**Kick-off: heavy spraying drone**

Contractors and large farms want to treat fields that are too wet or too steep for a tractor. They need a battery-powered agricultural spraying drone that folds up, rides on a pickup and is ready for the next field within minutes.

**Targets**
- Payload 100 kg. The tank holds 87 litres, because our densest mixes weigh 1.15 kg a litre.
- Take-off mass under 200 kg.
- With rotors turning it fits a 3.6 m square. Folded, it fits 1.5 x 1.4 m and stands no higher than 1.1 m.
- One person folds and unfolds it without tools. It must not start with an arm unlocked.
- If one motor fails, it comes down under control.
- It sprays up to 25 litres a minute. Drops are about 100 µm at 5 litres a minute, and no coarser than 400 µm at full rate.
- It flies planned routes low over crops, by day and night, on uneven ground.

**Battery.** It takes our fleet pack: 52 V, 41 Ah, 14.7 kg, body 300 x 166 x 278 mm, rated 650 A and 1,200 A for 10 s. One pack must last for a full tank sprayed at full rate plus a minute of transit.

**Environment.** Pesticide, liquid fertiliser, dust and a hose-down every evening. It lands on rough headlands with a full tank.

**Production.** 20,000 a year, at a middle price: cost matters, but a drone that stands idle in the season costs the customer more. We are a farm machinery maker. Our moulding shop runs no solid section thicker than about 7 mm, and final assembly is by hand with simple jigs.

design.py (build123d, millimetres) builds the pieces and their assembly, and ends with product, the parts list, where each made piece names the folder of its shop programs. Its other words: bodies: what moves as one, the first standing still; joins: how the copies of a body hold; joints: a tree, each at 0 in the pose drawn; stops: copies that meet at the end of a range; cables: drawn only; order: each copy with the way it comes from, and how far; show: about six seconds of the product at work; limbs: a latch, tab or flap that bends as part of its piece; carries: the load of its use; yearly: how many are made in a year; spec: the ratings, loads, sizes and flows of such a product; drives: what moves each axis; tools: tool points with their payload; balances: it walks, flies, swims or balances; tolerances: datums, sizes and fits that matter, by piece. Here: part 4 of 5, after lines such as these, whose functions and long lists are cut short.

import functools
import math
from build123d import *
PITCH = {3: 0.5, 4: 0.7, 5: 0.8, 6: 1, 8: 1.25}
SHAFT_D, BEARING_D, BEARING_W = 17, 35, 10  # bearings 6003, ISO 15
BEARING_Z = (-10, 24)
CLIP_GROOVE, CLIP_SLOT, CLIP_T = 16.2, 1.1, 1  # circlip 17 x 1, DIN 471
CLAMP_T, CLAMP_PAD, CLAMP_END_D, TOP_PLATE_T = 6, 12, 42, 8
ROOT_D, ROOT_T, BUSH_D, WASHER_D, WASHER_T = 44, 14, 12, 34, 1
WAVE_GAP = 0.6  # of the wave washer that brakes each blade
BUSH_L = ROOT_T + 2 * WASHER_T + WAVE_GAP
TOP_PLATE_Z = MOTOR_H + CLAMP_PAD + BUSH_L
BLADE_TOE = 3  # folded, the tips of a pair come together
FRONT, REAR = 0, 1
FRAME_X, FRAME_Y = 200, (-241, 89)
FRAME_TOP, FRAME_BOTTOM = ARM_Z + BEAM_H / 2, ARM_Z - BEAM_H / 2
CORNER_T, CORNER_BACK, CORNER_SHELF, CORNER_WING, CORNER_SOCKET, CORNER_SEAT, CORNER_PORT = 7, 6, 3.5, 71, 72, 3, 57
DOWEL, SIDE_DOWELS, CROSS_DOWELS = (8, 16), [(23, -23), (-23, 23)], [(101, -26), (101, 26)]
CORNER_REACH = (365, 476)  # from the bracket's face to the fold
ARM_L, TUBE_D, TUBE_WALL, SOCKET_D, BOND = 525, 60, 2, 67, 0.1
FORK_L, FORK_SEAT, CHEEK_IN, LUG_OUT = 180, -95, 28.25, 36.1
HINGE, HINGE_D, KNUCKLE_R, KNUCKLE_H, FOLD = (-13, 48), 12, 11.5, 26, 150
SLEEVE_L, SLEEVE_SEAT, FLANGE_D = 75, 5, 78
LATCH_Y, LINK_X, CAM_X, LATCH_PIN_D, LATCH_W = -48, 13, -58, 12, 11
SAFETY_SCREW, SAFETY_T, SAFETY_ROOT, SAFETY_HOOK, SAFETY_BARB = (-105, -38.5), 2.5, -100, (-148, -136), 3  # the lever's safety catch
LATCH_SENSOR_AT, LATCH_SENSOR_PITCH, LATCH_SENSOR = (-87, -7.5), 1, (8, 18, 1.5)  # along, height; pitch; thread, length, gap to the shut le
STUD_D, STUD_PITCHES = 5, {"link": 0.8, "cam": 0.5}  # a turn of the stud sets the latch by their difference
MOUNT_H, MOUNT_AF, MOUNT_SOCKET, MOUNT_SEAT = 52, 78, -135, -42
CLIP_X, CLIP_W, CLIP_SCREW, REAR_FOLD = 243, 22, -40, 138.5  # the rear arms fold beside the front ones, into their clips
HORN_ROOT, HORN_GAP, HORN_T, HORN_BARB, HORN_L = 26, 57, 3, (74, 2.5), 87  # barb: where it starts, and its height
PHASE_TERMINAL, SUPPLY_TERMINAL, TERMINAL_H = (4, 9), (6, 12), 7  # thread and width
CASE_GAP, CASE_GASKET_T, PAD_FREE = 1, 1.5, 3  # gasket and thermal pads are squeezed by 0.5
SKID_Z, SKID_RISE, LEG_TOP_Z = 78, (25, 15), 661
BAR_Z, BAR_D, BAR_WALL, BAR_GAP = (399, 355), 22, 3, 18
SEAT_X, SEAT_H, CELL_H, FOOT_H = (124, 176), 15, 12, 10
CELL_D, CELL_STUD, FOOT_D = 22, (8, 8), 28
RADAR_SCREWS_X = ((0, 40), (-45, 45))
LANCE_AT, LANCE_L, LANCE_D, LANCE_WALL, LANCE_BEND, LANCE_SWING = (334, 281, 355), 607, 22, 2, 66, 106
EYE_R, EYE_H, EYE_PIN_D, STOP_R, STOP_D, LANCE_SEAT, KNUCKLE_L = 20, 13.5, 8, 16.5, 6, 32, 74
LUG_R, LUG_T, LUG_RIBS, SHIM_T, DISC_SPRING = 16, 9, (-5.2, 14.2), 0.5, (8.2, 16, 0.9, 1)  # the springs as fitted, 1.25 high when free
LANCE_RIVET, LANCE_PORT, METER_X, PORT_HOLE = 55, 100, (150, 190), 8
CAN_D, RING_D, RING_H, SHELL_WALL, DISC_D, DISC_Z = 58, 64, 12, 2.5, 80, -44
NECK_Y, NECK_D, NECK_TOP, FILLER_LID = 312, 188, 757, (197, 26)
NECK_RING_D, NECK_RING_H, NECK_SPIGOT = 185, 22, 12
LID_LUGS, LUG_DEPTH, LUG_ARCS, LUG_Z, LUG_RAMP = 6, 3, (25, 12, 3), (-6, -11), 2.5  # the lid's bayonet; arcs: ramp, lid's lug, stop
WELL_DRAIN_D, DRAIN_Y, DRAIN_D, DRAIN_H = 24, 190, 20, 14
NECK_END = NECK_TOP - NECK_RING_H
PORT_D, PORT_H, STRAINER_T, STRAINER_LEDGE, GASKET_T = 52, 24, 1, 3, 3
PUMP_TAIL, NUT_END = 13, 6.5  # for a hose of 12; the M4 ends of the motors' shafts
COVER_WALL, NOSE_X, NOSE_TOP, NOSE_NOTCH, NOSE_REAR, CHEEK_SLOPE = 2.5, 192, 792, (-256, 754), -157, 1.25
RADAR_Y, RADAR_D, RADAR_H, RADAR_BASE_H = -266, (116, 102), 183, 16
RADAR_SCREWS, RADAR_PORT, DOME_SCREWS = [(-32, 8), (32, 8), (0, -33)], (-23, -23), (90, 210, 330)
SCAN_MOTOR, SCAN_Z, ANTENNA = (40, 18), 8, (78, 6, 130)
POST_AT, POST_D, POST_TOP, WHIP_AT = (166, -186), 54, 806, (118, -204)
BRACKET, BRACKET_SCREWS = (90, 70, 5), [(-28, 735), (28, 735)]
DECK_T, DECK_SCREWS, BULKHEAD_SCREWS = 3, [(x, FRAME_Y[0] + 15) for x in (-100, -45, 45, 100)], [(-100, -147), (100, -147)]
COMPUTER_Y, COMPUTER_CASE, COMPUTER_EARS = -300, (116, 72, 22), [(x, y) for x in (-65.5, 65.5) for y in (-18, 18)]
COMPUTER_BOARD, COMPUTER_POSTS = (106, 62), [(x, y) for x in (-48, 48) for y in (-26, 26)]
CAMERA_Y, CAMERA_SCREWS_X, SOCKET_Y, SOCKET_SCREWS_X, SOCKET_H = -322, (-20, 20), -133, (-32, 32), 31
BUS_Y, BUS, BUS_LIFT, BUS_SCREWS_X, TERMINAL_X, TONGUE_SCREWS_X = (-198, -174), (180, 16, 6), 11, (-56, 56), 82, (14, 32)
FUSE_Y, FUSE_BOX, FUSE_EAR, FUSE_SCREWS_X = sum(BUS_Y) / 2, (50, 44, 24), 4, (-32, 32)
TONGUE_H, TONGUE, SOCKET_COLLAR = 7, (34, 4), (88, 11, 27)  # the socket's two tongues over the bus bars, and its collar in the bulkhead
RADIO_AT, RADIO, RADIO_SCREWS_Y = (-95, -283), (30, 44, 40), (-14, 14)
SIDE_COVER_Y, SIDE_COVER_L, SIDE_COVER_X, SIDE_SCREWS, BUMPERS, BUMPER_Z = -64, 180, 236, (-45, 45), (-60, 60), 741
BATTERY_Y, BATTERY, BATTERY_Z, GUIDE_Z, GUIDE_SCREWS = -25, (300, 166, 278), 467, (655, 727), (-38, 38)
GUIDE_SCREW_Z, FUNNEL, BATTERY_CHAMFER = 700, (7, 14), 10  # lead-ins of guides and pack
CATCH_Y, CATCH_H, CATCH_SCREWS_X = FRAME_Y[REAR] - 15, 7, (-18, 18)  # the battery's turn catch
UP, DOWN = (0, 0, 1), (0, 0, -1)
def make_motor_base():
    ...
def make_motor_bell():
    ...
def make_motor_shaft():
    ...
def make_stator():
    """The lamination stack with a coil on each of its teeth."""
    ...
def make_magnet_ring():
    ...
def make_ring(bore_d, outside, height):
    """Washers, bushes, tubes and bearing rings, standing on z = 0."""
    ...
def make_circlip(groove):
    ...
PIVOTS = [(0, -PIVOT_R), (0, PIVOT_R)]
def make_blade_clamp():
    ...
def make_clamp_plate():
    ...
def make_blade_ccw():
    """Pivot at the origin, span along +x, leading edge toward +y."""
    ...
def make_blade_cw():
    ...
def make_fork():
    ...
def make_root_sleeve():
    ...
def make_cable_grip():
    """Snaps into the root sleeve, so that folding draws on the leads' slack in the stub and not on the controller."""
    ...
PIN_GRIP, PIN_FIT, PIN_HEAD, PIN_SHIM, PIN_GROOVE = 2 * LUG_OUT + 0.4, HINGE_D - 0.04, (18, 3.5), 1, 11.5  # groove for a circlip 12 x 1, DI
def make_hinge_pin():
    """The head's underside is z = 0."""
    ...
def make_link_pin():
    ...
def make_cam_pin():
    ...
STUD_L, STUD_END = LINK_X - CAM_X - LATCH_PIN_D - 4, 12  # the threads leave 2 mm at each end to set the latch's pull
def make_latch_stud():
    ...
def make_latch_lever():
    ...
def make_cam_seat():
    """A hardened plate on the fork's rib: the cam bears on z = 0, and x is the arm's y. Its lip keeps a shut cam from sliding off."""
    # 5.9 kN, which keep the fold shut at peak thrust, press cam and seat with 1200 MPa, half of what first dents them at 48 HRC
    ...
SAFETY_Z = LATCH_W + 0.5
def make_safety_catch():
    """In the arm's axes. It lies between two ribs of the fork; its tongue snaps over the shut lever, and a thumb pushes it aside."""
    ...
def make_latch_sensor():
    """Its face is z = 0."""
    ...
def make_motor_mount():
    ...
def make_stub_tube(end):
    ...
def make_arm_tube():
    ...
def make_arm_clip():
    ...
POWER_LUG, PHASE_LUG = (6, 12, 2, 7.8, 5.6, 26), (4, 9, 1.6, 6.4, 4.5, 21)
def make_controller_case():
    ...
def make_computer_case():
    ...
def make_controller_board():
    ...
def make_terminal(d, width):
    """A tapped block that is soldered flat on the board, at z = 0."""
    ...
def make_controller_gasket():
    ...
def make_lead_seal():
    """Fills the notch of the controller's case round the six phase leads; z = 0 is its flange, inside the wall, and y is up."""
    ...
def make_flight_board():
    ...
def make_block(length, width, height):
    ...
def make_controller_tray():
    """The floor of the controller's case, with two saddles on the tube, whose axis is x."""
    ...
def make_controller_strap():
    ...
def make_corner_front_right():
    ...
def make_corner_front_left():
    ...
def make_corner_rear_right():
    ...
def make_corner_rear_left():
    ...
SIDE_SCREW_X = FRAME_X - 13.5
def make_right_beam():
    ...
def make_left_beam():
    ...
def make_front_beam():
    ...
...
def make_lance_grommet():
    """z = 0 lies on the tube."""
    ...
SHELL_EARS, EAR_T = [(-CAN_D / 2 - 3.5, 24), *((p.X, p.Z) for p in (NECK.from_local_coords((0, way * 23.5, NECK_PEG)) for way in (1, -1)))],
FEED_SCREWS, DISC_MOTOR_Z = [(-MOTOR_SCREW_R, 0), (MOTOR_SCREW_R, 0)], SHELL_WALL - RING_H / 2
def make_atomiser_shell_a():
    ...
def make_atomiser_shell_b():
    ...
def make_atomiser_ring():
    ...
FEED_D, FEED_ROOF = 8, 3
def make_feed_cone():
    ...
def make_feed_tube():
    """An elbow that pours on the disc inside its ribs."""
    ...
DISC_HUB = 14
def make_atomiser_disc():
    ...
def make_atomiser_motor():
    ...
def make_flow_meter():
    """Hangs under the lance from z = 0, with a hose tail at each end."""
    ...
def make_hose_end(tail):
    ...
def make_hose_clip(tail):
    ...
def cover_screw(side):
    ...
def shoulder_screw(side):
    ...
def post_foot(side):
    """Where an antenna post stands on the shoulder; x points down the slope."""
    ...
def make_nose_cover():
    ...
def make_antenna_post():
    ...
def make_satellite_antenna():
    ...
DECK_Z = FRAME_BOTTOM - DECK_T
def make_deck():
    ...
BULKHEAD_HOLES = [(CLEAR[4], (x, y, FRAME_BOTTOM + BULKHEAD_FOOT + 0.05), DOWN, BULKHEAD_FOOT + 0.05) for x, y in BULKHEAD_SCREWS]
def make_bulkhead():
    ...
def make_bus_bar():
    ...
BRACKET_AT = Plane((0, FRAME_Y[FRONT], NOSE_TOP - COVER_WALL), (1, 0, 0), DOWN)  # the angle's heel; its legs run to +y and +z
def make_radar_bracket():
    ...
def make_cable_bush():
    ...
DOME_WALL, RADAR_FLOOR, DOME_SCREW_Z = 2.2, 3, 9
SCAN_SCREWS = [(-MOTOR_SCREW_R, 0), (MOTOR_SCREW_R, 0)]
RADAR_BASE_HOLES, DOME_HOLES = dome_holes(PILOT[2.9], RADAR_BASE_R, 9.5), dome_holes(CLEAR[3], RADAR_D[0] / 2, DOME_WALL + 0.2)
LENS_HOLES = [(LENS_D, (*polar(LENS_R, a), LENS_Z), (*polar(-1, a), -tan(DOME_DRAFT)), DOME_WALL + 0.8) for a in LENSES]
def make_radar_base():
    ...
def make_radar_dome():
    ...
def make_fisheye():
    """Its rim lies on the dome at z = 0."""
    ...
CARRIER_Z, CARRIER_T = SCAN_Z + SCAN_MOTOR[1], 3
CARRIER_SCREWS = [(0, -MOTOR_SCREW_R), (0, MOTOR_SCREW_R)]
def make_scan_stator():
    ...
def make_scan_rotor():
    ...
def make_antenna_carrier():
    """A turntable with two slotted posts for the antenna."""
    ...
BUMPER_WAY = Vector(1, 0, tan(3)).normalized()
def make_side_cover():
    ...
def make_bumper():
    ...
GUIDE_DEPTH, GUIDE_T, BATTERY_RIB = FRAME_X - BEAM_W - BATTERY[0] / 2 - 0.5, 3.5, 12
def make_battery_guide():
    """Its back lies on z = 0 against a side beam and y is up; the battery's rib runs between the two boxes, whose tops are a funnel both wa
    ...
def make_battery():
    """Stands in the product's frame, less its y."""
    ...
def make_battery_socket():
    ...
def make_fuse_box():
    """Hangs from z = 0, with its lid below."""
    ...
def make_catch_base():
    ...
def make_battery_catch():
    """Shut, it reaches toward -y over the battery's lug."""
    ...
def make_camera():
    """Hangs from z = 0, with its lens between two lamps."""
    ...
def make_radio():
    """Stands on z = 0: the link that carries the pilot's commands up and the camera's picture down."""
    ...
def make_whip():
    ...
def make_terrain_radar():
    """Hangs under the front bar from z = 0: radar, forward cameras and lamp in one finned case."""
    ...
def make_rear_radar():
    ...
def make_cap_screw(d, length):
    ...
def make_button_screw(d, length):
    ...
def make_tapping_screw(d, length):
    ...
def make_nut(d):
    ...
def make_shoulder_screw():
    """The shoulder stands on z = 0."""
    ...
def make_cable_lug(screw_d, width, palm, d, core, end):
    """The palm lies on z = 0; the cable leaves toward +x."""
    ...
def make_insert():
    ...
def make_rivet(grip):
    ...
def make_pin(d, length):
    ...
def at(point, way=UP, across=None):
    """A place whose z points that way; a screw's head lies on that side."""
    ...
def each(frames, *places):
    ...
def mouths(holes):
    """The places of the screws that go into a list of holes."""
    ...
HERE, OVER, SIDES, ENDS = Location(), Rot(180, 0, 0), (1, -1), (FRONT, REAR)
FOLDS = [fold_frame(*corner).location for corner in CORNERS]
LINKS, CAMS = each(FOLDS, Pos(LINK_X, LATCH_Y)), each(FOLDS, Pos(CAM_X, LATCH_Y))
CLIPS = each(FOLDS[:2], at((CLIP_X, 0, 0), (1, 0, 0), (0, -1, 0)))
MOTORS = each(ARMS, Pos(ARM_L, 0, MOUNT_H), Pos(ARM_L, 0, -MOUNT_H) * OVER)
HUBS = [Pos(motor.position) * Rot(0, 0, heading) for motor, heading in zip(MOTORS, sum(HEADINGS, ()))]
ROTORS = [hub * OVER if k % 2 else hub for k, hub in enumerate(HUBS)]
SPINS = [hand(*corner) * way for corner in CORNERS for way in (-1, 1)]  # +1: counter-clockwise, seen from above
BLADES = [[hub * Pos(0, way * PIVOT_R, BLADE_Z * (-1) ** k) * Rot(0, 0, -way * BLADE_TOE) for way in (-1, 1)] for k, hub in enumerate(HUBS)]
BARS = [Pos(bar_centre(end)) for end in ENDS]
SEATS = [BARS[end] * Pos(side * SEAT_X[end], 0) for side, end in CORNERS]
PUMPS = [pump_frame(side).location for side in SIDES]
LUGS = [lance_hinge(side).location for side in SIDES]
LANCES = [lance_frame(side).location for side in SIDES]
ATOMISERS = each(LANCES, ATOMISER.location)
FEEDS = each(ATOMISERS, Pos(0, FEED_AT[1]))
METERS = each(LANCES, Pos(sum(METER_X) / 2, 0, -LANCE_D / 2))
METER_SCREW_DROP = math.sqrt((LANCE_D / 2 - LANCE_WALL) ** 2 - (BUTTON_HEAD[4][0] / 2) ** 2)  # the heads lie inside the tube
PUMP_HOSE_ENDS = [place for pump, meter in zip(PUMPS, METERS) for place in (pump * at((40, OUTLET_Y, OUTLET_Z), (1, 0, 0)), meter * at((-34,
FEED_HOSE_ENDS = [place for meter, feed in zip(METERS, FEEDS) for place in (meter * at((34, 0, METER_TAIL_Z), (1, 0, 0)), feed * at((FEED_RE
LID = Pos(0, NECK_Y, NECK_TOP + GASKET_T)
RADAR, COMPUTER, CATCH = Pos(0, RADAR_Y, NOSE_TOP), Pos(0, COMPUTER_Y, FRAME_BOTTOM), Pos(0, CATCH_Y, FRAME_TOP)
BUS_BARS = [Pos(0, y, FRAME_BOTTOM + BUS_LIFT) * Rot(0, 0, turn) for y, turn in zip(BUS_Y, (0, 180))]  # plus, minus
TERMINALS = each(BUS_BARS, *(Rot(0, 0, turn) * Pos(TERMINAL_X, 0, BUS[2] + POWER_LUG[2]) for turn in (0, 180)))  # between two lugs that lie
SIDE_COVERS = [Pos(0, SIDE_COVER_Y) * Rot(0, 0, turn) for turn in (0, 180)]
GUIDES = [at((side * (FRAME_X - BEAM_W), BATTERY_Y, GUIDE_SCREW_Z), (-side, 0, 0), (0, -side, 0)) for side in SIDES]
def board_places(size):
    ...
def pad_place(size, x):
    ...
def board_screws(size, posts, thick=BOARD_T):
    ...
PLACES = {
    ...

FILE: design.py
    "Blade bolt": each(ROTORS, *(Pos(x, y, TOP_PLATE_Z + TOP_PLATE_T) for x, y in PIVOTS)),
    "Blade CCW": [place for pair, spin in zip(BLADES, SPINS) if spin > 0 for place in pair],
    "Blade CW": [place for pair, spin in zip(BLADES, SPINS) if spin < 0 for place in pair],
    # landing frame
    "Hoop right": [HERE], "Hoop left": [HERE], "Front bar": BARS[:1], "Rear bar": BARS[1:],
    "Front leg socket": [leg_frame(side, FRONT, LEG_TOP_Z).location for side in SIDES],
    "Rear leg socket": [leg_frame(side, REAR, LEG_TOP_Z).location for side in SIDES],
    "Front tee": [tee_frame(side, FRONT).location for side in SIDES], "Rear tee right": LUGS[:1], "Rear tee left": LUGS[1:],
    "Leg rivet": [plane.location for side in SIDES for end in ENDS for plane in leg_rivets(side, end)],
    "Bar bolt": [bar_bolt(side, end).offset(BAR_BOSS[1] / 2).location for side in SIDES for end in ENDS],
    "Bar nut": [bar_bolt(side, end).offset(-BAR_BOSS[1] / 2).location * OVER for side in SIDES for end in ENDS],
    "Leg guard": [plane.location for side in SIDES for plane in guard_places(side)],
    # tank and pumps
    "Tank": [HERE], "Tank seat": SEATS, "Load cell": each(SEATS, Pos(0, 0, SEAT_H)), "Tank foot": [Pos(foot) for foot in TANK_FEET],
    "Foot insert": [Pos(foot) * Pos(0, 0, -FOOT_H) * OVER for foot in TANK_FEET], "Tank screw": each(SEATS, at((0, 0, -BAR_D / 2), DOWN)),
    "Drain boss": [Pos(point) for point in DRAINS_AT], "Drain plug": [Pos(point) * Pos(0, 0, -DRAIN_H) for point in DRAINS_AT],
    "Neck ring": [Pos(0, NECK_Y, NECK_TOP)], "Strainer": [Pos(0, NECK_Y, NECK_END + STRAINER_LEDGE)], "Lid gasket": [LID * Pos(0, 0, -GASKET_T)], "Filler lid": [LID],
    "Filler cap": [LID * Pos(0, 0, LID_TOP + PORT_H)], "Vent": [LID * Pos(x, y, LID_TOP) for x, y in VENTS],
    "Volute": PUMPS, "Impeller": PUMPS, "Pump motor": PUMPS, "Pump spindle": PUMPS, "Pump seal": each(PUMPS, Pos(0, 0, SEAL_Z)),
    "Impeller nut": each(PUMPS, Pos(0, 0, IMPELLER_HUB[0]) * OVER), "Disc nut": each(ATOMISERS, Pos(0, 0, DISC_Z) * OVER),

    "Pump screw": each(PUMPS, *(Pos(x, y, PUMP_FACE + PUMP_FLANGE) for x, y in PUMP_SCREWS)),
    # lances
    "Lance knuckle": LANCES, "Lance tube": LANCES, "Lance rivet": each(LANCES, *mouths(KNUCKLE_HOLES)), "Lance pivot": LUGS,
    "Lance shim": each(LUGS, Pos(0, 0, EYE_H)), "Lance spring": each(LUGS, *(Pos(0, 0, EYE_H + SHIM_T + DISC_SPRING[3]) * way for way in (OVER, HERE))),
    "Lance stop pin": [lug * Pos(*stop_pin(side), STOP_DEPTH - 12.3) for lug, side in zip(LUGS, SIDES)],
    "Lance grommet": each(LANCES, Pos(LANCE_PORT, 0, LANCE_D / 2)),
    "Pump hose end": PUMP_HOSE_ENDS, "Pump hose clip": PUMP_HOSE_ENDS, "Feed hose end": FEED_HOSE_ENDS, "Feed hose clip": FEED_HOSE_ENDS,
    "Flow meter": METERS,
    "Flow meter screw": each(LANCES, *(Pos(x, 0, -METER_SCREW_DROP) for x in METER_X)),
    **dict.fromkeys(("Atomiser shell A", "Atomiser shell B", "Atomiser ring", "Feed cone", "Atomiser disc", "Atomiser motor", "Atomiser spindle"), ATOMISERS),
    "Feed tube": FEEDS,
    "Shell screw": each(ATOMISERS, *(at((x, EAR_T, z), (0, 1, 0)) for x, z in SHELL_EARS)),
    "Feed cone screw": each(ATOMISERS, *(at((x, y, -RING_H / 2 - FEED_ROOF), DOWN) for x, y in FEED_SCREWS)),
    # nose
    "Deck": [HERE], "Bulkhead": [HERE], "Nose cover": [HERE], "Radar bracket": [BRACKET_AT.location],
    "Cable bush": [Pos(RADAR_PORT[0], RADAR_Y + RADAR_PORT[1], BRACKET_AT.origin.Z - BRACKET[2])],
    "Deck screw": [at((x, y, DECK_Z), DOWN) for x, y in DECK_SCREWS],
    "Bulkhead screw": mouths(BULKHEAD_HOLES), "Cover screw": [screw(side).location for screw in (cover_screw, shoulder_screw) for side in SIDES],
    "Bracket screw": [at((x, FRAME_Y[FRONT] - BRACKET[2], z), (0, -1, 0)) for x, z in BRACKET_SCREWS],
    "Computer case": [COMPUTER], "Computer pad": [COMPUTER * pad_place(COMPUTER_CASE, 0)], "Flight board": [COMPUTER * board_places(COMPUTER_CASE)],
    "Flight board screw": each([COMPUTER], *board_screws(COMPUTER_CASE, COMPUTER_POSTS)),
    "Computer screw": each([COMPUTER], *(at((x, y, -DECK_T), DOWN) for x, y in COMPUTER_EARS)),
    "Camera": [Pos(0, CAMERA_Y, DECK_Z)], "Camera screw": [Pos(x, CAMERA_Y, FRAME_BOTTOM) for x in CAMERA_SCREWS_X],
    "Radio": [Pos(*RADIO_AT, FRAME_BOTTOM)], "Radio screw": [at((RADIO_AT[0], RADIO_AT[1] + y, DECK_Z), DOWN) for y in RADIO_SCREWS_Y],
    "Whip antenna": [Pos(side * WHIP_AT[0], WHIP_AT[1], DECK_Z) for side in SIDES],
    "Whip nut": [Pos(side * WHIP_AT[0], WHIP_AT[1], FRAME_BOTTOM) for side in SIDES],
    "Antenna post": [post_foot(side).location for side in SIDES],
    "Satellite antenna": [Pos(side * POST_AT[0], POST_AT[1], POST_TOP) for side in SIDES],
    "Bus bar": BUS_BARS, "Bus bar screw": each(BUS_BARS, *(Pos(x, 0, BUS[2]) for x in BUS_SCREWS_X)),
    "Cable lug": each(TERMINALS, OVER, HERE), "Terminal screw": each(TERMINALS, Pos(0, 0, POWER_LUG[2])),
    "Tongue screw": each(BUS_BARS, *(Pos(x, 0, BUS[2] + TONGUE_H) for x in TONGUE_SCREWS_X)),
    # radars
    **dict.fromkeys(("Radar base", "Radar dome", "Scan stator", "Scan rotor"), [RADAR]),
    "Antenna carrier": [RADAR * Pos(0, 0, CARRIER_Z)], "Radar antenna": [RADAR * Pos(0, 0, CARRIER_Z + CARRIER_T)],
    "Radar screw": [RADAR * Pos(x, y, RADAR_FLOOR) for x, y in RADAR_SCREWS], "Dome screw": each([RADAR], *mouths(DOME_HOLES)),
    "Fisheye camera": each([RADAR], *mouths(LENS_HOLES)),
    "Scan motor screw": [RADAR * at((x, y, SCAN_Z - 3), DOWN) for x, y in SCAN_SCREWS],
    "Carrier screw": [RADAR * Pos(x, y, CARRIER_Z + CARRIER_T) for x, y in CARRIER_SCREWS],
    "Terrain radar": [BARS[FRONT] * Pos(0, 0, -BAR_D / 2)], "Rear radar": [BARS[REAR] * Pos(0, 0, -BAR_D / 2)],
    "Bar radar screw": [BARS[end] * Pos(x, 0, BAR_D / 2) for end in ENDS for x in RADAR_SCREWS_X[end]],
    # sides and battery
    "Side cover": SIDE_COVERS, "Side cover screw": each(SIDE_COVERS, *(Pos(SIDE_SCREW_X, y, FRAME_TOP + COVER_WALL) for y in SIDE_SCREWS)),
    "Bumper": each(SIDE_COVERS, *(at((SIDE_COVER_X, y, BUMPER_Z), BUMPER_WAY, (0, 1, 0)) for y in BUMPERS)),
    "Battery guide": GUIDES, "Guide screw": each(GUIDES, *(Pos(x, 0, GUIDE_T) for x in GUIDE_SCREWS)),
    "Battery socket": [Pos(0, SOCKET_Y, FRAME_BOTTOM)], "Socket screw": [at((x, SOCKET_Y, DECK_Z), DOWN) for x in SOCKET_SCREWS_X],
    "Battery": [Pos(0, BATTERY_Y)], "Catch base": [CATCH], "Battery catch": [CATCH], "Catch screw": [CATCH * Pos(x, 0, CATCH_H / 2) for x in CATCH_SCREWS_X],
    "Fuse box": [Pos(0, FUSE_Y, DECK_Z)], "Fuse box screw": [at((x, FUSE_Y, DECK_Z - FUSE_EAR), DOWN) for x in FUSE_SCREWS_X],
}


def copies(name, piece):
    return [place * piece for place in PLACES[name]]


if __name__ == "__main__":
    assembly = Compound(children=[
        *copies("Right beam", make_right_beam()),  # Right beam
        *copies("Left beam", make_left_beam()),  # Left beam
        *copies("Front beam", make_front_beam()),  # Front beam
        *copies("Rear beam", make_rear_beam()),  # Rear beam
        *copies("Corner front right", make_corner_front_right()),  # Corner front right
        *copies("Corner front left", make_corner_front_left()),  # Corner front left
        *copies("Corner rear right", make_corner_rear_right()),  # Corner rear right
        *copies("Corner rear left", make_corner_rear_left()),  # Corner rear left
        *copies("Corner screw", make_button_screw(8, 16)),  # Corner screw
        *copies("Leg screw", make_button_screw(8, 20)),  # Leg screw
        *copies("Dowel", make_pin(*DOWEL)),  # Dowel
        *copies("Beam bush", make_beam_bush()),  # Beam bush
        *copies("Front stub tube", make_stub_tube(FRONT)),  # Front stub tube
        *copies("Rear stub tube", make_stub_tube(REAR)),  # Rear stub tube
        *copies("Arm tube", make_arm_tube()),  # Arm tube
        *copies("Fork", make_fork()),  # Fork
        *copies("Root sleeve", make_root_sleeve()),  # Root sleeve
        *copies("Cable grip", make_cable_grip()),  # Cable grip
        *copies("Stub rivet", make_rivet(5.8)),  # Stub rivet
        *copies("Arm rivet", make_rivet(5.8)),  # Arm rivet
        *copies("Hinge pin", make_hinge_pin()),  # Hinge pin
        *copies("Hinge pin washer", make_ring(HINGE_D, PIN_HEAD[0], PIN_SHIM)),  # Hinge pin washer
        *copies("Hinge pin circlip", make_circlip(PIN_GROOVE)),  # Hinge pin circlip
        *copies("Hinge washer", make_ring(HINGE_D + 0.5, 20, 2)),  # Hinge washer
        *copies("Link pin", make_link_pin()),  # Link pin
        *copies("Cam pin", make_cam_pin()),  # Cam pin
        *copies("Latch lever", make_latch_lever()),  # Latch lever
        *copies("Latch stud", make_latch_stud()),  # Latch stud
        *copies("Cam seat", make_cam_seat()),  # Cam seat
        *copies("Safety catch", make_safety_catch()),  # Safety catch
        *copies("Safety catch screw", make_tapping_screw(4.2, 19)),  # Safety catch screw
        *copies("Latch sensor", make_latch_sensor()),  # Latch sensor
        *copies("Motor mount", make_motor_mount()),  # Motor mount
        *copies("Arm clip", make_arm_clip()),  # Arm clip
        *copies("Clip screw", make_cap_screw(4, 20)),  # Clip screw
        *copies("Clip nut", make_nut(4)),  # Clip nut
        *copies("Controller tray", make_controller_tray()),  # Controller tray
        *copies("Controller case", make_controller_case()),  # Controller case
        *copies("Controller strap", make_controller_strap()),  # Controller strap
        *copies("Controller screw", make_cap_screw(4, 16)),  # Controller screw
        *copies("Controller gasket", make_controller_gasket()),  # Controller gasket
        *copies("Lead seal", make_lead_seal()),  # Lead seal
        *copies("Controller pad", make_block(72, 60, PAD_FREE)),  # Controller pad
        *copies("Controller board", make_controller_board()),  # Controller board
        *copies("Controller board screw", make_cap_screw(3, 8)),  # Controller board screw
        *copies("Supply terminal", make_terminal(*SUPPLY_TERMINAL)),  # Supply terminal
        *copies("Supply lug", make_cable_lug(*POWER_LUG)),  # Supply lug
        *copies("Supply screw", make_button_screw(6, 8)),  # Supply screw
        *copies("Phase terminal", make_terminal(*PHASE_TERMINAL)),  # Phase terminal
        *copies("Phase lug", make_cable_lug(*PHASE_LUG)),  # Phase lug
        *copies("Phase screw", make_button_screw(4, 8)),  # Phase screw
        *copies("Motor base", make_motor_base()),  # Motor base
        *copies("Stator", make_stator()),  # Stator
        *copies("Motor screw", make_cap_screw(5, 14)),  # Motor screw
        *copies("Bearing outer ring", make_ring(23.3, BEARING_D, BEARING_W)),  # Bearing outer ring
        *copies("Bearing inner ring", make_ring(SHAFT_D, 22.8, BEARING_W)),  # Bearing inner ring
        *copies("Bearing spacer", make_ring(SHAFT_D + 0.1, 22, BEARING_Z[1])),  # Bearing spacer
        *copies("Motor bell", make_motor_bell()),  # Motor bell
        *copies("Magnet ring", make_magnet_ring()),  # Magnet ring
        *copies("Motor shaft", make_motor_shaft()),  # Motor shaft
        *copies("Circlip", make_circlip(CLIP_GROOVE)),  # Circlip
        *copies("Blade clamp", make_blade_clamp()),  # Blade clamp
        *copies("Clamp plate", make_clamp_plate()),  # Clamp plate
        *copies("Clamp screw", make_button_screw(5, 16)),  # Clamp screw
        *copies("Blade bush", make_ring(8.2, BUSH_D, BUSH_L)),  # Blade bush
        *copies("Blade washer", make_ring(BUSH_D + 0.2, WASHER_D, WASHER_T)),  # Blade washer
        *copies("Blade wave washer", make_ring(12.5, 24, WAVE_GAP)),  # Blade wave washer
        *copies("Blade bolt", make_cap_screw(8, 35)),  # Blade bolt
        *copies("Blade CCW", make_blade_ccw()),  # Blade CCW
        *copies("Blade CW", make_blade_cw()),  # Blade CW
        *copies("Hoop right", make_hoop_right()),  # Hoop right
        *copies("Hoop left", make_hoop_left()),  # Hoop left
        *copies("Front bar", make_front_bar()),  # Front bar
        *copies("Rear bar", make_rear_bar()),  # Rear bar
        *copies("Front leg socket", make_front_leg_socket()),  # Front leg socket
        *copies("Rear leg socket", make_rear_leg_socket()),  # Rear leg socket
        *copies("Front tee", make_front_tee()),  # Front tee
        *copies("Rear tee right", make_rear_tee_right()),  # Rear tee right
        *copies("Rear tee left", make_rear_tee_left()),  # Rear tee left
        *copies("Leg rivet", make_rivet(5.8)),  # Leg rivet
        *copies("Bar bolt", make_cap_screw(BAR_BOLT, 40)),  # Bar bolt
        *copies("Bar nut", make_nut(BAR_BOLT)),  # Bar nut
        *copies("Leg guard", make_leg_guard()),  # Leg guard
        *copies("Tank", make_tank()),  # Tank
        *copies("Neck ring", make_neck_ring()),  # Neck ring
        *copies("Tank seat", make_tank_seat()),  # Tank seat
        *copies("Load cell", make_load_cell()),  # Load cell
        *copies("Tank foot", make_tank_foot()),  # Tank foot
        *copies("Foot insert", make_insert()),  # Foot insert
        *copies("Tank screw", make_button_screw(6, 35)),  # Tank screw
        *copies("Drain boss", make_drain_boss()),  # Drain boss
        *copies("Drain plug", make_drain_plug()),  # Drain plug
        *copies("Strainer", make_strainer()),  # Strainer
        *copies("Lid gasket", make_ring(NECK_RING_D - 13, NECK_RING_D, GASKET_T + 1.5)),  # Lid gasket
        *copies("Filler lid", make_filler_lid()),  # Filler lid
        *copies("Filler cap", make_filler_cap()),  # Filler cap
        *copies("Vent", make_vent()),  # Vent
        *copies("Volute", make_volute()),  # Volute
        *copies("Impeller", make_impeller()),  # Impeller
        *copies("Pump motor", make_pump_motor()),  # Pump motor
        *copies("Pump spindle", make_motor_spindle(*IMPELLER_HUB, PUMP_FACE + 29.9)),  # Pump spindle
        *copies("Impeller nut", make_nut(4)),  # Impeller nut
        *copies("Pump seal", make_pump_seal()),  # Pump seal
        *copies("Pump screw", make_tapping_screw(4.2, 19)),  # Pump screw
        *copies("Lance knuckle", make_lance_knuckle()),  # Lance knuckle
        *copies("Lance tube", make_lance_tube()),  # Lance tube
        *copies("Lance rivet", make_rivet(6.9)),  # Lance rivet
        *copies("Lance pivot", make_shoulder_screw()),  # Lance pivot
        *copies("Lance shim", make_ring(EYE_PIN_D, 14, SHIM_T)),  # Lance shim
        *copies("Lance spring", make_disc_spring()),  # Lance spring
        *copies("Lance stop pin", make_pin(STOP_D + 0.08, 12)),  # Lance stop pin
        *copies("Lance grommet", make_lance_grommet()),  # Lance grommet
        *copies("Flow meter", make_flow_meter()),  # Flow meter
        *copies("Flow meter screw", make_button_screw(4, 10)),  # Flow meter screw
        *copies("Pump hose end", make_hose_end(PUMP_TAIL)),  # Pump hose end
        *copies("Pump hose clip", make_hose_clip(PUMP_TAIL)),  # Pump hose clip
        *copies("Feed hose end", make_hose_end(FEED_D)),  # Feed hose end
        *copies("Feed hose clip", make_hose_clip(FEED_D)),  # Feed hose clip
        *copies("Atomiser shell A", make_atomiser_shell_a()),  # Atomiser shell A
        *copies("Atomiser shell B", make_atomiser_shell_b()),  # Atomiser shell B
        *copies("Atomiser ring", make_atomiser_ring()),  # Atomiser ring
        *copies("Feed cone", make_feed_cone()),  # Feed cone
        *copies("Atomiser disc", make_atomiser_disc()),  # Atomiser disc
        *copies("Atomiser motor", make_atomiser_motor()),  # Atomiser motor
        *copies("Atomiser spindle", make_motor_spindle(DISC_Z, DISC_Z + DISC_HUB, DISC_MOTOR_Z + 29.9)),  # Atomiser spindle
        *copies("Disc nut", make_nut(4)),  # Disc nut
        *copies("Feed tube", make_feed_tube()),  # Feed tube
        *copies("Shell screw", make_tapping_screw(2.9, 13)),  # Shell screw
        *copies("Feed cone screw", make_cap_screw(3, 10)),  # Feed cone screw
        *copies("Deck", make_deck()),  # Deck
        *copies("Bulkhead", make_bulkhead()),  # Bulkhead
        *copies("Nose cover", make_nose_cover()),  # Nose cover
        *copies("Radar bracket", make_radar_bracket()),  # Radar bracket
        *copies("Cable bush", make_cable_bush()),  # Cable bush
        *copies("Deck screw", make_tapping_screw(4.2, 13)),  # Deck screw
        *copies("Bulkhead screw", make_tapping_screw(4.2, 13)),  # Bulkhead screw
        *copies("Cover screw", make_tapping_screw(2.9, 9.5)),  # Cover screw
        *copies("Bracket screw", make_cap_screw(6, 12)),  # Bracket screw
        *copies("Computer case", make_computer_case()),  # Computer case
        *copies("Computer pad", make_block(COMPUTER_BOARD[0] - 26, COMPUTER_BOARD[1] - 2, PAD_FREE)),  # Computer pad
        *copies("Flight board", make_flight_board()),  # Flight board
        *copies("Flight board screw", make_cap_screw(3, 8)),  # Flight board screw
        *copies("Computer screw", make_button_screw(4, 10)),  # Computer screw
        *copies("Camera", make_camera()),  # Camera
        *copies("Camera screw", make_button_screw(4, 10)),  # Camera screw
        *copies("Radio", make_radio()),  # Radio
        *copies("Radio screw", make_button_screw(4, 10)),  # Radio screw
        *copies("Whip antenna", make_whip()),  # Whip antenna
        *copies("Whip nut", make_nut(6)),  # Whip nut
        *copies("Antenna post", make_antenna_post()),  # Antenna post
        *copies("Satellite antenna", make_satellite_antenna()),  # Satellite antenna
        *copies("Bus bar", make_bus_bar()),  # Bus bar
        *copies("Bus bar screw", make_tapping_screw(4.2, 16)),  # Bus bar screw
        *copies("Cable lug", make_cable_lug(*POWER_LUG)),  # Cable lug
        *copies("Terminal screw", make_button_screw(6, 10)),  # Terminal screw
        *copies("Tongue screw", make_button_screw(6, 12)),  # Tongue screw
        *copies("Fuse box", make_fuse_box()),  # Fuse box
        *copies("Fuse box screw", make_tapping_screw(4.2, 13)),  # Fuse box screw
        *copies("Radar base", make_radar_base()),  # Radar base
        *copies("Radar dome", make_radar_dome()),  # Radar dome
        *copies("Fisheye camera", make_fisheye()),  # Fisheye camera
        *copies("Scan stator", make_scan_stator()),  # Scan stator
        *copies("Scan rotor", make_scan_rotor()),  # Scan rotor
        *copies("Antenna carrier", make_antenna_carrier()),  # Antenna carrier
        *copies("Radar antenna", make_block(*ANTENNA)),  # Radar antenna
        *copies("Radar screw", make_button_screw(4, 12)),  # Radar screw
        *copies("Dome screw", make_tapping_screw(2.9, 9.5)),  # Dome screw
        *copies("Scan motor screw", make_cap_screw(3, 8)),  # Scan motor screw
        *copies("Carrier screw", make_cap_screw(3, 8)),  # Carrier screw
        *copies("Terrain radar", make_terrain_radar()),  # Terrain radar
        *copies("Rear radar", make_rear_radar()),  # Rear radar
        *copies("Bar radar screw", make_button_screw(4, 30)),  # Bar radar screw
        *copies("Side cover", make_side_cover()),  # Side cover
        *copies("Side cover screw", make_tapping_screw(4.2, 9.5)),  # Side cover screw
        *copies("Bumper", make_bumper()),  # Bumper
        *copies("Battery guide", make_battery_guide()),  # Battery guide
        *copies("Guide screw", make_button_screw(4, 8)),  # Guide screw
        *copies("Battery socket", make_battery_socket()),  # Battery socket
        *copies("Socket screw", make_button_screw(4, 10)),  # Socket screw
        *copies("Catch base", make_catch_base()),  # Catch base
        *copies("Battery catch", make_battery_catch()),  # Battery catch
        *copies("Catch screw", make_tapping_screw(4.2, 13)),  # Catch screw
        *copies("Battery", make_battery()),  # Battery
    ])


# ---------------------------------------------------------------- the product: pieces

CAST, EXTRUDED, WROUGHT, CHROME_STEEL, NYLON = "aluminium A380", "aluminium 6063-T6", "aluminium 6061-T6", "stainless steel 420", "PA6-GF30"
ANODISED = "black anodised"
LIGHT, GREY, ORANGE, SILVER = "#d4d4d8 plastic", "#85878c plastic", "#f0641e plastic", "#d9d8d2 paint"
LIFT_MOTOR = "frameless brushless outrunner motor 155 x 16, 36 slots, 42 poles, 60 rpm/V, 52 V 4 kW"
PUMP_MOTOR = "canned brushless pump motor with driver and magnetic coupling, 52 V 200 W"
DISC_MOTOR = "sealed brushless motor with driver, 52 V 200 W, 14000 rpm"
TURN_CATCH = "turn latch with a detent at each quarter turn, 1 kN"
SCAN_DRIVE = "brushless scan motor with driver, encoder and contactless power coupling, 24 V 5 W"


def xyz(point):
    return [round(v, 4) + 0 for v in Vector(point)]


def made(folder, material, finish, **more):
    return {"folder": folder, "material": material, "finish": finish, **more}


def bought(name, material, finish, grams, *threads):
    return {"bought": name, "material": material, "finish": finish, "grams": grams} | ({"threads": list(threads)} if threads else {})


def thread(d, start, way, length, male=False, pitch=None):
    return {"male": male, "d": d, "pitch": pitch or PITCH[d], "from": xyz(start), "to": xyz(Vector(start) + Vector(way) * length)}


def screw(size):
    return {"bought": f"{size} A2" + (" with locking patch" if size.startswith("ISO") else ""), "finish": "blackened steel"}


def carbon_tube(length):
    grams = round(1.55e-3 * math.pi * (TUBE_D - TUBE_WALL) * TUBE_WALL * length)
    return bought(f"carbon fibre tube {TUBE_D} x {TUBE_WALL} x {length}, with an insulating glass ply outside", "carbon fibre", "black plastic", grams)


RIVET = bought("closed-end blind rivet 4.8 x 11, black, grip 5 to 6.5", "aluminium AlMg3.5", "black paint", 1.2) | {"set": True}
LONG_RIVET = bought("closed-end blind rivet 4.8 x 12.5, black, grip 6.5 to 8", "aluminium AlMg3.5", "black paint", 1.3) | {"set": True}
CARBON_RIVET = bought("closed-end blind rivet 4.8 x 11, stainless A4, black, with sealing coat, grip 5 to 6.5", "stainless steel 316", "black paint", 2.6) | {"set": True}
POWER_LUG_PIECE = bought("tubular cable lug 16 mm2, M6", "copper", "tin", 5.5)
LOCK_NUT = {"bought": "ISO10511 M4", "material": "stainless steel A2", "finish": "blackened steel"}
PIECES = {
    "Right beam": made("right_beam", EXTRUDED, ANODISED),
    "Left beam": made("left_beam", EXTRUDED, ANODISED),
    "Front beam": made("front_beam", EXTRUDED, ANODISED),
    "Rear beam": made("rear_beam", EXTRUDED, ANODISED),
    "Corner front right": made("corner_front_right", CAST, "black paint"),
    "Corner front left": made("corner_front_left", CAST, "black paint"),
    "Corner rear right": made("corner_rear_right", CAST, "black paint"),
    "Corner rear left": made("corner_rear_left", CAST, "black paint"),
    "Corner screw": screw("ISO7380 M8x16"),
    "Leg screw": screw("ISO7380 M8x20"),
    "Dowel": {"bought": "ISO2338 8x16", "material": "stainless steel A2"},
    "Beam bush": made("beam_bush", "TPE", "black plastic"),
    "Front stub tube": carbon_tube(CORNER_REACH[FRONT] + FORK_SEAT - CORNER_SEAT),
    "Rear stub tube": carbon_tube(CORNER_REACH[REAR] + FORK_SEAT - CORNER_SEAT),
    "Arm tube": carbon_tube(ARM_L + MOUNT_SEAT - SLEEVE_SEAT),
    "Fork": made("fork", CAST, "black paint"),
    "Root sleeve": made("root_sleeve", CAST, "black paint"),
    "Cable grip": made("cable_grip", "TPE", "black plastic"),
    "Stub rivet": CARBON_RIVET,
    "Arm rivet": CARBON_RIVET,
    "Hinge pin": made("hinge_pin", CHROME_STEEL, "stainless steel"),
    "Hinge pin washer": bought("shim washer DIN 988 12 x 18 x 1, stainless", "stainless steel 304", "stainless steel", 1.1),
    "Hinge pin circlip": bought("shaft circlip DIN 471 12 x 1, groove 11.5 x 1.1, stainless", "stainless spring steel 301", "stainless steel", 0.5),
    "Hinge washer": bought("ptfe washer M12, 12.5 x 20 x 2", "ptfe", "black plastic", 0.8),
    "Link pin": made("link_pin", CHROME_STEEL, "stainless steel"),
    "Cam pin": made("cam_pin", CHROME_STEEL, "stainless steel"),
    "Latch lever": made("latch_lever", CHROME_STEEL, "blackened steel"),
    "Latch stud": bought("double-ended hexagon stud M5 and M5 x 0.5, 12 + 55 + 12, 7 across flats, A4-80, with locking patches", "stainless steel 316", "blackened steel", 22,
                         *(thread(STUD_D, (0, 0, way * STUD_L / 2), (0, 0, way), STUD_END, True, STUD_PITCHES[end]) for way, end in ((1, "link"), (-1, "cam")))),
    "Cam seat": made("cam_seat", CHROME_STEEL, "blackened steel"),
    "Safety catch": made("safety_catch", NYLON, "black plastic"),
    "Safety catch screw": screw("TAPPING 4.2x19"),
    "Latch sensor": bought("inductive proximity switch M8 x 1 x 18, flush, 2 mm range, 5 V, IP67, with locking patch", "stainless steel 303", "black plastic", 6,
                           thread(LATCH_SENSOR[0], (0, 0, 0), DOWN, LATCH_SENSOR[1], True, LATCH_SENSOR_PITCH)),
    "Motor mount": made("motor_mount", CAST, "black paint"),
    "Arm clip": made("arm_clip", NYLON, "black plastic"),
    "Clip screw": screw("ISO4762 M4x20"),
    "Clip nut": LOCK_NUT,
    "Controller tray": made("controller_tray", NYLON, "black plastic"),
    "Controller case": made("controller_case", CAST, "black paint"),
    "Controller strap": made("controller_strap", NYLON, "black plastic"),
    "Controller screw": screw("ISO4762 M4x16"),
    "Controller gasket": made("controller_gasket", "foam", "black rubber"),
    "Lead seal": made("lead_seal", "TPE", "black plastic"),
    "Controller pad": bought("self-adhesive thermal pad 72 x 60 x 3, 4 W/mK", "silicone", "blue plastic", 36),
    "Controller board": made("controller_board", "FR4", "green plastic"),
    "Controller board screw": screw("ISO4762 M3x8"),
    "Supply terminal": bought("surface-mount screw terminal M6, 12 x 12 x 7, 200 A", "copper", "tin", 7, thread(6, (0, 0, 0), UP, TERMINAL_H)),
    "Supply lug": POWER_LUG_PIECE,
    "Supply screw": screw("ISO7380 M6x8"),
    "Phase terminal": bought("surface-mount screw terminal M4, 9 x 9 x 7, 130 A", "copper", "tin", 4, thread(4, (0, 0, 0), UP, TERMINAL_H)),
    "Phase lug": bought("tubular cable lug 10 mm2, M4", "copper", "tin", 3),
    "Phase screw": screw("ISO7380 M4x8"),
    "Motor base": made("motor_base", CAST, SILVER),
    "Stator": bought(LIFT_MOTOR, "electrical steel and copper", "copper", 960),
    "Motor screw": screw("ISO4762 M5x14"),
    "Bearing outer ring": {"bought": "BEARING 6003"},
    "Bearing inner ring": {"bought": "BEARING 6003"},
    "Bearing spacer": bought("spacer sleeve 17.1 x 22 x 24, with ground ends", "aluminium", "aluminium", 9.8),
    "Motor bell": made("motor_bell", CAST, SILVER),
    "Magnet ring": bought(LIFT_MOTOR, "steel and NdFeB", "blackened steel", 350),
    "Motor shaft": made("motor_shaft", CHROME_STEEL, "stainless steel"),
    "Circlip": bought("shaft circlip DIN 471 17 x 1, groove 16.2 x 1.1", "spring steel", "blackened steel", 0.8),
    "Blade clamp": made("blade_clamp", WROUGHT, "dark grey anodised"),
    "Clamp plate": made("clamp_plate", WROUGHT, "dark grey anodised"),
    "Clamp screw": screw("ISO7380 M5x16"),
    "Blade bush": bought("spacer sleeve 8.2 x 12 x 16.6, stainless", "stainless steel 304", "stainless steel", 7.9),
    "Blade washer": bought("steel-backed ptfe thrust washer 12.2 x 34 x 1", "stainless steel and ptfe", "blackened steel", 5.5),
    "Blade wave washer": bought("wave spring washer 12.5 x 24 x 0.3, 1 high when free, 130 N at 0.6", "stainless spring steel 301", "stainless steel", 0.8),
    "Blade bolt": screw("ISO4762 M8x35"),
    "Blade CCW": made("blade_ccw", NYLON, "#33373a plastic"),
    "Blade CW": made("blade_cw", NYLON, "#33373a plastic"),
    "Hoop right": made("hoop_right", WROUGHT, ANODISED),
    "Hoop left": made("hoop_left", WROUGHT, ANODISED),
    "Front bar": made("front_bar", WROUGHT, ANODISED),
    "Rear bar": made("rear_bar", WROUGHT, ANODISED),
    "Front leg socket": made("front_leg_socket", CAST, "black paint"),
    "Rear leg socket": made("rear_leg_socket", CAST, "black paint"),
    "Front tee": made("front_tee", CAST, "black paint"),
    "Rear tee right": made("rear_tee_right", CAST, "black paint"),
    "Rear tee left": made("rear_tee_left", CAST, "black paint"),
    "Leg rivet": RIVET,
    "Bar bolt": screw("ISO4762 M6x40"),
    "Bar nut": LOCK_NUT | {"bought": "ISO7040 M6"},
    "Leg guard": made("leg_guard", "rubber EPDM", "black rubber"),
    "Tank": made("tank", "HDPE", "white plastic"),
    "Neck ring": made("neck_ring", "HDPE", "white plastic"),
    "Tank seat": made("tank_seat", NYLON, "black plastic"),
    "Load cell": bought("tension and compression load cell 22 x 12, 2 kN, M8 stud and M6 base, IP67", "stainless steel 304", "stainless steel", 32,
                        thread(CELL_STUD[0], (0, 0, CELL_H), UP, CELL_STUD[1], True), thread(6, (0, 0, 0), UP, CELL_H - 2)),
    "Tank foot": made("tank_foot", "HDPE", "white plastic"),
    "Foot insert": {"bought": "INSERT M8x8"},
    "Tank screw": screw("ISO7380 M6x35"),
    "Drain boss": made("drain_boss", "HDPE", "white plastic", threads=[thread(DRAIN_D, (0, 0, 0), DOWN, DRAIN_H, pitch=DRAIN_PITCH)]),
    "Drain plug": bought("screw plug M20 x 1.5 with a captive EPDM seal", "PP", "black plastic", 7, thread(DRAIN_D, (0, 0, 0), UP, 11, True, DRAIN_PITCH)),
    "Strainer": bought("filler strainer basket 178 x 70, 40 mesh", "PP", "white plastic", 35),
    "Lid gasket": bought("flat gasket 172 x 185 x 4.5, closed-cell EPDM foam", "foam", "black rubber", 3),
    "Filler lid": made("filler_lid", "PP", GREY),
    "Filler cap": made("filler_cap", "TPE", ORANGE),
    "Vent": bought("breather valve for a 10 mm hole, 30 l/min of air", "rubber FKM", "black rubber", 1),
    "Volute": made("volute", "HDPE", "black plastic"),
    "Impeller": made("impeller", "PP-GF30", "black plastic"),
    "Pump motor": bought(PUMP_MOTOR, "aluminium", "black paint", 430),
    "Pump spindle": bought(PUMP_MOTOR, "stainless steel 316", "stainless steel", 9, thread(4, (0, 0, IMPELLER_HUB[0] + 0.2), DOWN, NUT_END + 0.2, True)),
    "Impeller nut": LOCK_NUT,
    "Pump seal": bought("O-ring 52 x 2, FKM", "rubber FKM", "black rubber", 1),
    "Pump screw": screw("TAPPING 4.2x19"),
    "Lance knuckle": made("lance_knuckle", WROUGHT, ANODISED),
    "Lance tube": made("lance_tube", WROUGHT, ANODISED),
    "Lance rivet": LONG_RIVET,
    "Lance pivot": bought("shoulder screw 8 x 16, M6, ISO 7379, 12.9", "alloy steel 12.9", "blackened steel", 13.5, thread(6, (0, 0, -2.6), DOWN, 8.4, True)),
    "Lance shim": bought("shim washer DIN 988 8 x 14 x 0.5, stainless", "stainless steel 304", "stainless steel", 0.4),
    "Lance spring": bought("disc spring DIN 2093 A, 16 x 8.2 x 0.9, 1010 N", "stainless spring steel 301", "stainless steel", 1.05),
    "Lance stop pin": bought("grooved pin 6 x 12, ISO 8740, stainless", "stainless steel 303", "stainless steel", 2.6),
    "Lance grommet": bought("rubber grommet for an 8 mm hole, 8 x 4, 3 mm panel", "rubber EPDM", "black rubber", 0.3),
    "Flow meter": bought("electromagnetic flow meter with shut-off valve, 20 l/min, 52 V 3 W", "PP", "black plastic", 110,
                         *(thread(4, (x - sum(METER_X) / 2, 0, 0), DOWN, 9.5) for x in METER_X)),

    "Flow meter screw": screw("ISO7380 M4x10"),
    "Pump hose end": bought("spray hose 12 x 16, EPDM", "rubber EPDM", "black rubber", 2),
    "Pump hose clip": bought("stepless ear hose clip 17, stainless", "stainless steel 304", "stainless steel", 2.5),
    "Feed hose end": bought("spray hose 8 x 12, EPDM", "rubber EPDM", "black rubber", 1.3),
    "Feed hose clip": bought("stepless ear hose clip 12, stainless", "stainless steel 304", "stainless steel", 1.6),
    "Atomiser shell A": made("atomiser_shell_a", NYLON, "black plastic"),
    "Atomiser shell B": made("atomiser_shell_b", NYLON, "black plastic"),
    "Atomiser ring": made("atomiser_ring", "ASA", ORANGE),
    "Feed cone": made("feed_cone", NYLON, "black plastic"),
    "Atomiser disc": made("atomiser_disc", "PP-GF30", "black plastic"),
    "Atomiser motor": bought(DISC_MOTOR, "aluminium", "black paint", 190, *(thread(3, (x, y, DISC_MOTOR_Z), UP, 7) for x, y in FEED_SCREWS)),
    "Atomiser spindle": bought(DISC_MOTOR, "stainless steel 316", "stainless steel", 14, thread(4, (0, 0, DISC_Z + 0.2), DOWN, NUT_END + 0.2, True)),
    "Disc nut": LOCK_NUT,
    "Feed tube": made("feed_tube", "stainless steel 304", "stainless steel"),
    "Shell screw": screw("TAPPING 2.9x13"),
    "Feed cone screw": screw("ISO4762 M3x10"),
    "Deck": made("deck", NYLON, "black plastic"),
    "Bulkhead": made("bulkhead", "ASA", LIGHT),
    "Nose cover": made("nose_cover", "ASA", LIGHT),
    "Radar bracket": made("radar_bracket", EXTRUDED, ANODISED),
    "Cable bush": bought("rubber grommet for a 10 mm hole, 10 x 7, 5 mm panel", "rubber EPDM", "black rubber", 0.4),
    "Deck screw": screw("TAPPING 4.2x13"),
    "Bulkhead screw": screw("TAPPING 4.2x13"),
    "Cover screw": screw("TAPPING 2.9x9.5"),
    "Bracket screw": screw("ISO4762 M6x12"),
    "Computer case": made("computer_case", CAST, "black paint"),
    "Computer pad": bought("self-adhesive thermal pad 80 x 60 x 3, 4 W/mK", "silicone", "blue plastic", 40),
    "Flight board": made("flight_board", "FR4", "green plastic"),
    "Flight board screw": screw("ISO4762 M3x8"),
    "Computer screw": screw("ISO7380 M4x10"),
    "Camera": bought("pilot camera with two lamps and video output, 24 V 12 W", "aluminium", "dark grey paint", 190, *(thread(4, (x, 0, 0), DOWN, 9) for x in CAMERA_SCREWS_X)),
    "Camera screw": screw("ISO7380 M4x10"),
    "Radio": bought("video and control radio module 2.4 and 5.8 GHz, with encoder, 24 V 8 W", "aluminium", "black paint", 70, *(thread(4, (0, y, 0), UP, 9) for y in RADIO_SCREWS_Y)),
    "Radio screw": screw("ISO7380 M4x10"),
    "Whip antenna": bought("whip antenna 2.4 and 5.8 GHz, M6 stud", "TPE", "black rubber", 18, thread(6, (0, 0, 0), UP, 11, True)),
    "Whip nut": {"bought": "ISO7040 M6"},
    "Antenna post": made("antenna_post", "ASA", LIGHT),
    "Satellite antenna": bought("helical RTK antenna 42 x 35, 3.3 V", "PC", GREY, 30),
    "Bus bar": made("bus_bar", "copper", "black paint"),
    "Bus bar screw": screw("TAPPING 4.2x16"),
    "Cable lug": POWER_LUG_PIECE,
    "Terminal screw": screw("ISO7380 M6x10"),
    "Tongue screw": screw("ISO7380 M6x12"),
    "Fuse box": bought("sealed fuse box 58 V with CAN junction, seven blade fuses of 2 to 7.5 A", "PBT", "black plastic", 70),
    "Fuse box screw": screw("TAPPING 4.2x13"),
    "Radar base": made("radar_base", "ASA", GREY),
    "Radar dome": made("radar_dome", "ASA", GREY),
    "Fisheye camera": bought("fisheye camera 12 x 10, sealed, fed through its video lead, 0.5 W", "aluminium", "black plastic", 4),
    "Scan stator": bought(SCAN_DRIVE, "aluminium", "black paint", 45, *(thread(3, (x, y, SCAN_Z), UP, 5.5) for x, y in SCAN_SCREWS)),
    "Scan rotor": bought(SCAN_DRIVE, "aluminium", "black paint", 45, *(thread(3, (x, y, CARRIER_Z), DOWN, 6.5) for x, y in CARRIER_SCREWS)),
    "Antenna carrier": made("antenna_carrier", NYLON, "black plastic"),
    "Radar antenna": bought("phased-array radar module 24 GHz, 24 V 8 W", "FR4", "green plastic", 110),
    "Radar screw": screw("ISO7380 M4x12"),
    "Dome screw": screw("TAPPING 2.9x9.5"),
    "Scan motor screw": screw("ISO4762 M3x8"),
    "Carrier screw": screw("ISO4762 M3x8"),
    "Terrain radar": bought("terrain radar with downward cameras and lamp, 24 V 15 W", "aluminium", "black paint", 380,
                            *(thread(4, (x, 0, 0), DOWN, 10) for x in RADAR_SCREWS_X[FRONT])),
    "Rear radar": bought("rear obstacle radar 24 GHz, 24 V 12 W", "PC", GREY, 450, *(thread(4, (x, 0, 0), DOWN, 10) for x in RADAR_SCREWS_X[REAR])),
    "Bar radar screw": screw("ISO7380 M4x30"),
    "Side cover": made("side_cover", "ASA", LIGHT),
    "Side cover screw": screw("TAPPING 4.2x9.5"),
    "Bumper": made("bumper", "TPE", ORANGE),
    "Battery guide": made("battery_guide", NYLON, "black plastic"),
    "Guide screw": screw("ISO7380 M4x8"),
    "Battery socket": bought("blade battery socket 60 V 650 A, 1200 A for 10 s, with sheathed tongues, signal contacts and an outlet fused at 30 A", "PBT", "black plastic", 380,
                             *(thread(4, (x, 0, 0), UP, 9) for x in SOCKET_SCREWS_X)),
    "Socket screw": screw("ISO7380 M4x10"),
    "Catch base": bought(TURN_CATCH, "zinc", "black paint", 45),
    "Battery catch": bought(TURN_CATCH, "zinc", "black paint", 45),
    "Catch screw": screw("TAPPING 4.2x13"),
    "Battery": bought("lithium battery pack 52 V 41 Ah 650 A, 1200 A for 10 s, with protection board, switch and thermistors", "PC", "#c9cbcd plastic", 14700),
}


# ---------------------------------------------------------------- the product: bodies, joins and joints

def share(k, owners, *names):
    """The copies of those pieces that belong to the k-th of so many arms, rotors or sides."""
    counts = [(name, len(PLACES[name]) // owners) for name in names]
    return [f"{name}-{k * n + i + 1}" for name, n in counts for i in range(n)]


def every(*names):
    return share(0, 1, *names)


def pairs(a, b, how):
    """Joins the copies of two pieces in their order; each of the fewer takes its share of the others."""
    many, few = sorted((every(a), every(b)), key=len, reverse=True)
    return [[copy, few[k * len(few) // len(many)], how] for k, copy in enumerate(many)]


def spot(place, point=(0, 0, 0)):
    return xyz(Plane(place).from_local_coords(Vector(point)))


def way_of(place, way=UP):
    return xyz(Vector(spot(place, way)) - place.position)


def hinge(name, on, place, axis=None, **more):
    return {"name": name, "type": "hinge", "on": on, "moves": name, "at": spot(place), "axis": xyz(axis) if axis else way_of(place), **more}


def limb(name, copy, place, box, root, axis, angle):
    return {"name": name, "of": copy, "box": [list(corner) for corner in zip(*map(sorted, box))], "at": spot(place, root), "axis": way_of(place, axis), "range": [0, angle]}


ARM_NAMES, SIDE_NAMES = ("front right", "front left", "rear right", "rear left"), ("right", "left")
ROTOR_NAMES = [f"{arm} {deck}" for arm in ARM_NAMES for deck in ("upper", "lower")]
STUBS = every("Front stub tube", "Rear stub tube")
REAR_TEES, HOOPS = every("Rear tee right", "Rear tee left"), every("Hoop right", "Hoop left")
BLADE_COPIES = [share(k // 2, 4, "Blade CCW" if spin > 0 else "Blade CW") for k, spin in enumerate(SPINS)]
LEVER_OPEN, LINK_OPEN, LINK_SWING, BLADE_OPEN, BLADE_SWING = 90, 60, 129, 90 + BLADE_TOE, (237.5, 229)  # a blade swings until it meets its fellow, or the bell
SAFETY_LIFT, HORN_SPREAD = 5, 3.5
# the rotors' angles at which the folded blades lie along their arms
PARKED = {f"{name} rotor": round(spin * Vector(way_of(hub, (1, 0, 0))).get_signed_angle(Vector(way_of(motor, (-1, 0, 0))), Vector(UP)))
          for name, spin, hub, motor in zip(ROTOR_NAMES, SPINS, HUBS, MOTORS)}

BODIES, JOINTS, STOPS, DRIVES, LIMBS = {"frame": every("Front beam")}, [], [], [], []
for k, name in enumerate(ARM_NAMES):
    fork, sleeve, lever, seat, safety = share(k, 4, "Fork", "Root sleeve", "Latch lever", "Cam seat", "Safety catch")
    BODIES[f"{name} arm"] = [
        *share(k, 4, "Root sleeve", "Cable grip", "Arm tube", "Arm rivet", "Motor mount", "Controller tray", "Controller case", "Controller strap", "Controller screw", "Controller pad",
               "Controller gasket", "Lead seal", "Controller board", "Controller board screw", "Supply terminal", "Supply lug", "Supply screw", "Phase terminal", "Phase lug", "Phase screw",
               "Motor base", "Stator", "Motor screw", "Bearing outer ring"),
        *(share(k, 2, "Arm clip", "Clip screw", "Clip nut") if k < 2 else ())]
    BODIES[f"{name} link"] = share(k, 4, "Link pin", "Cam pin", "Latch stud")
    BODIES[f"{name} lever"] = [lever]
    tongue = (SAFETY_HOOK[0] - 1, SAFETY_ROOT - 1), (LATCH_Y - 21, LATCH_Y), (SAFETY_Z - SAFETY_BARB - 1, SAFETY_Z + SAFETY_T + 1)
    LIMBS.append(limb(f"{name} safety", safety, FOLDS[k], tongue, (SAFETY_ROOT - 1, LATCH_Y - 6, SAFETY_Z + SAFETY_T / 2), (0, 1, 0), SAFETY_LIFT))
    lifted = {f"{name} safety": SAFETY_LIFT}
    opened = lifted | {f"{name} lever": LEVER_OPEN}
    JOINTS += [hinge(f"{name} arm", "frame", FOLDS[k] * Pos(HINGE), range=[0, FOLD], after=PARKED | opened | {f"{name} link": LINK_OPEN}, holds_by=[lever, seat]),
               hinge(f"{name} link", f"{name} arm", LINKS[k], range=[0, LINK_SWING], after=opened, holds_by="hand"),
               hinge(f"{name} lever", f"{name} link", CAMS[k], range=[0, LEVER_OPEN], after=lifted, holds_by=[lever, safety])]
    STOPS += [{"joint": f"{name} arm", "at": angle, "between": [sleeve, fork]} for angle in (0, FOLD)]
for side, clip, place in zip(SIDE_NAMES, every("Arm clip"), CLIPS):
    for number, way in enumerate((1, -1), 1):
        horn = (HORN_ROOT, HORN_L + 1), (way * (HORN_GAP / 2 - 4), way * HORN_GAP), (-CLIP_W, CLIP_W)
        LIMBS.append(limb(f"{side} horn {number}", clip, place, horn, (HORN_ROOT, way * (HORN_GAP + HORN_T) / 2, 0), (0, 0, way), HORN_SPREAD))
for k, name in enumerate(ROTOR_NAMES):
    BODIES[f"{name} rotor"] = share(k, 8, "Motor bell", "Magnet ring", "Motor shaft", "Bearing inner ring", "Bearing spacer", "Circlip", "Blade clamp", "Clamp plate", "Clamp screw",
                                    "Blade bush", "Blade washer", "Blade wave washer", "Blade bolt")
    JOINTS.append(hinge(f"{name} rotor", f"{ARM_NAMES[k // 2]} arm", HUBS[k], (0, 0, SPINS[k])))
    DRIVES.append({"joint": f"{name} rotor", "by": share(k, 8, "Stator", "Magnet ring"), "rated": 18, "peak": 30, "speed": 12000})  # the controllers cap the rotors at 2000 rpm
    for i, blade in enumerate(BLADE_COPIES[k]):
        BODIES[f"{name} blade {i + 1}"] = [blade]
        washer = share(k, 8, "Blade washer")[i ^ k % 2]
        JOINTS.append(hinge(f"{name} blade {i + 1}", f"{name} rotor", BLADES[k][i], (0, 0, 2 * i - 1), range=[0, BLADE_SWING[k % 2 == 0 and i == (SPINS[k] < 0)]], holds_by=[washer, blade]))
for k, name in enumerate(SIDE_NAMES):
    knuckle, pin = share(k, 2, "Lance knuckle", "Lance stop pin")
    BODIES[f"{name} lance"] = share(k, 2, "Lance knuckle", "Lance tube", "Lance rivet", "Flow meter", "Flow meter screw", "Atomiser shell A", "Atomiser shell B", "Atomiser ring",
                                    "Feed cone", "Feed tube", "Atomiser motor", "Shell screw", "Feed cone screw", "Lance grommet", "Feed hose end", "Feed hose clip")
    BODIES[f"{name} lance"] += share(k, 2, "Pump hose end", "Pump hose clip")[1::2]
    BODIES[f"{name} disc"], BODIES[f"{name} impeller"] = share(k, 2, "Atomiser spindle", "Atomiser disc", "Disc nut"), share(k, 2, "Pump spindle", "Impeller", "Impeller nut")
    JOINTS += [hinge(f"{name} lance", "frame", LANCES[k], (0, 0, SIDES[k]), range=[0, LANCE_SWING], holds_by=[REAR_TEES[k], knuckle]),
               hinge(f"{name} disc", f"{name} lance", ATOMISERS[k]), hinge(f"{name} impeller", "frame", PUMPS[k] * Pos(0, 0, PUMP_FACE) * OVER)]
    STOPS += [{"joint": f"{name} lance", "at": angle, "between": [knuckle, pin]} for angle in (0, LANCE_SWING)]
    # the disc keeps its full speed, for drops of 80 um, up to 3 l/min; at 15 l/min it runs at 3100 rpm and throws drops of 350 um
    DRIVES += [{"joint": f"{name} disc", "by": share(k, 2, "Atomiser motor", "Atomiser spindle"), "rated": 0.13, "peak": 0.3, "speed": 84000},
               {"joint": f"{name} impeller", "by": share(k, 2, "Pump motor", "Pump spindle"), "rated": 0.2, "peak": 0.4, "speed": 54000}]
BODIES["radar"], BODIES["battery"] = every("Scan rotor", "Antenna carrier", "Radar antenna", "Carrier screw"), every("Battery")
BODIES["catch"] = every("Battery catch")  # turned across the battery, it keeps it on its socket, onto which it falls back
BODIES["lid"] = every("Filler lid", "Filler cap", "Vent")
STOPS += [{"joint": "lid", "at": angle, "between": every("Filler lid", "Neck ring")} for angle in (0, LID_TURN)]
JOINTS += [hinge("lid", "frame", LID * Pos(0, 0, LUG_Z[1]), range=[0, LID_TURN], holds_by=every("Filler lid", "Lid gasket")),
           hinge("radar", "frame", RADAR * Pos(0, 0, SCAN_Z + 10)), hinge("catch", "frame", CATCH * Pos(0, 0, CATCH_H + 4), holds_by=every("Catch base", "Battery catch")),
           {"name": "battery", "type": "slide", "on": "frame", "moves": "battery", "at": [0, BATTERY_Y, GUIDE_SCREW_Z], "axis": xyz(UP), "range": [0, 300], "comes_out": True,
            "after": {"catch": 90}, "holds_by": "hand"}]
DRIVES.append({"joint": "radar", "by": every("Scan stator", "Scan rotor"), "rated": 0.04, "peak": 0.1, "speed": 5400})


def corner_beams(k):
    return f"{SIDE_NAMES[k % 2].capitalize()} beam", ("Front beam", "Rear beam")[k // 2]


def corner_joins(k, corner):
    beams = every(*corner_beams(k))
    return [*([corner, beam, "glue"] for beam in beams), *([dowel, part, "press"] for i, dowel in enumerate(share(k, 4, "Dowel")) for part in (corner, beams[i // 2]))]
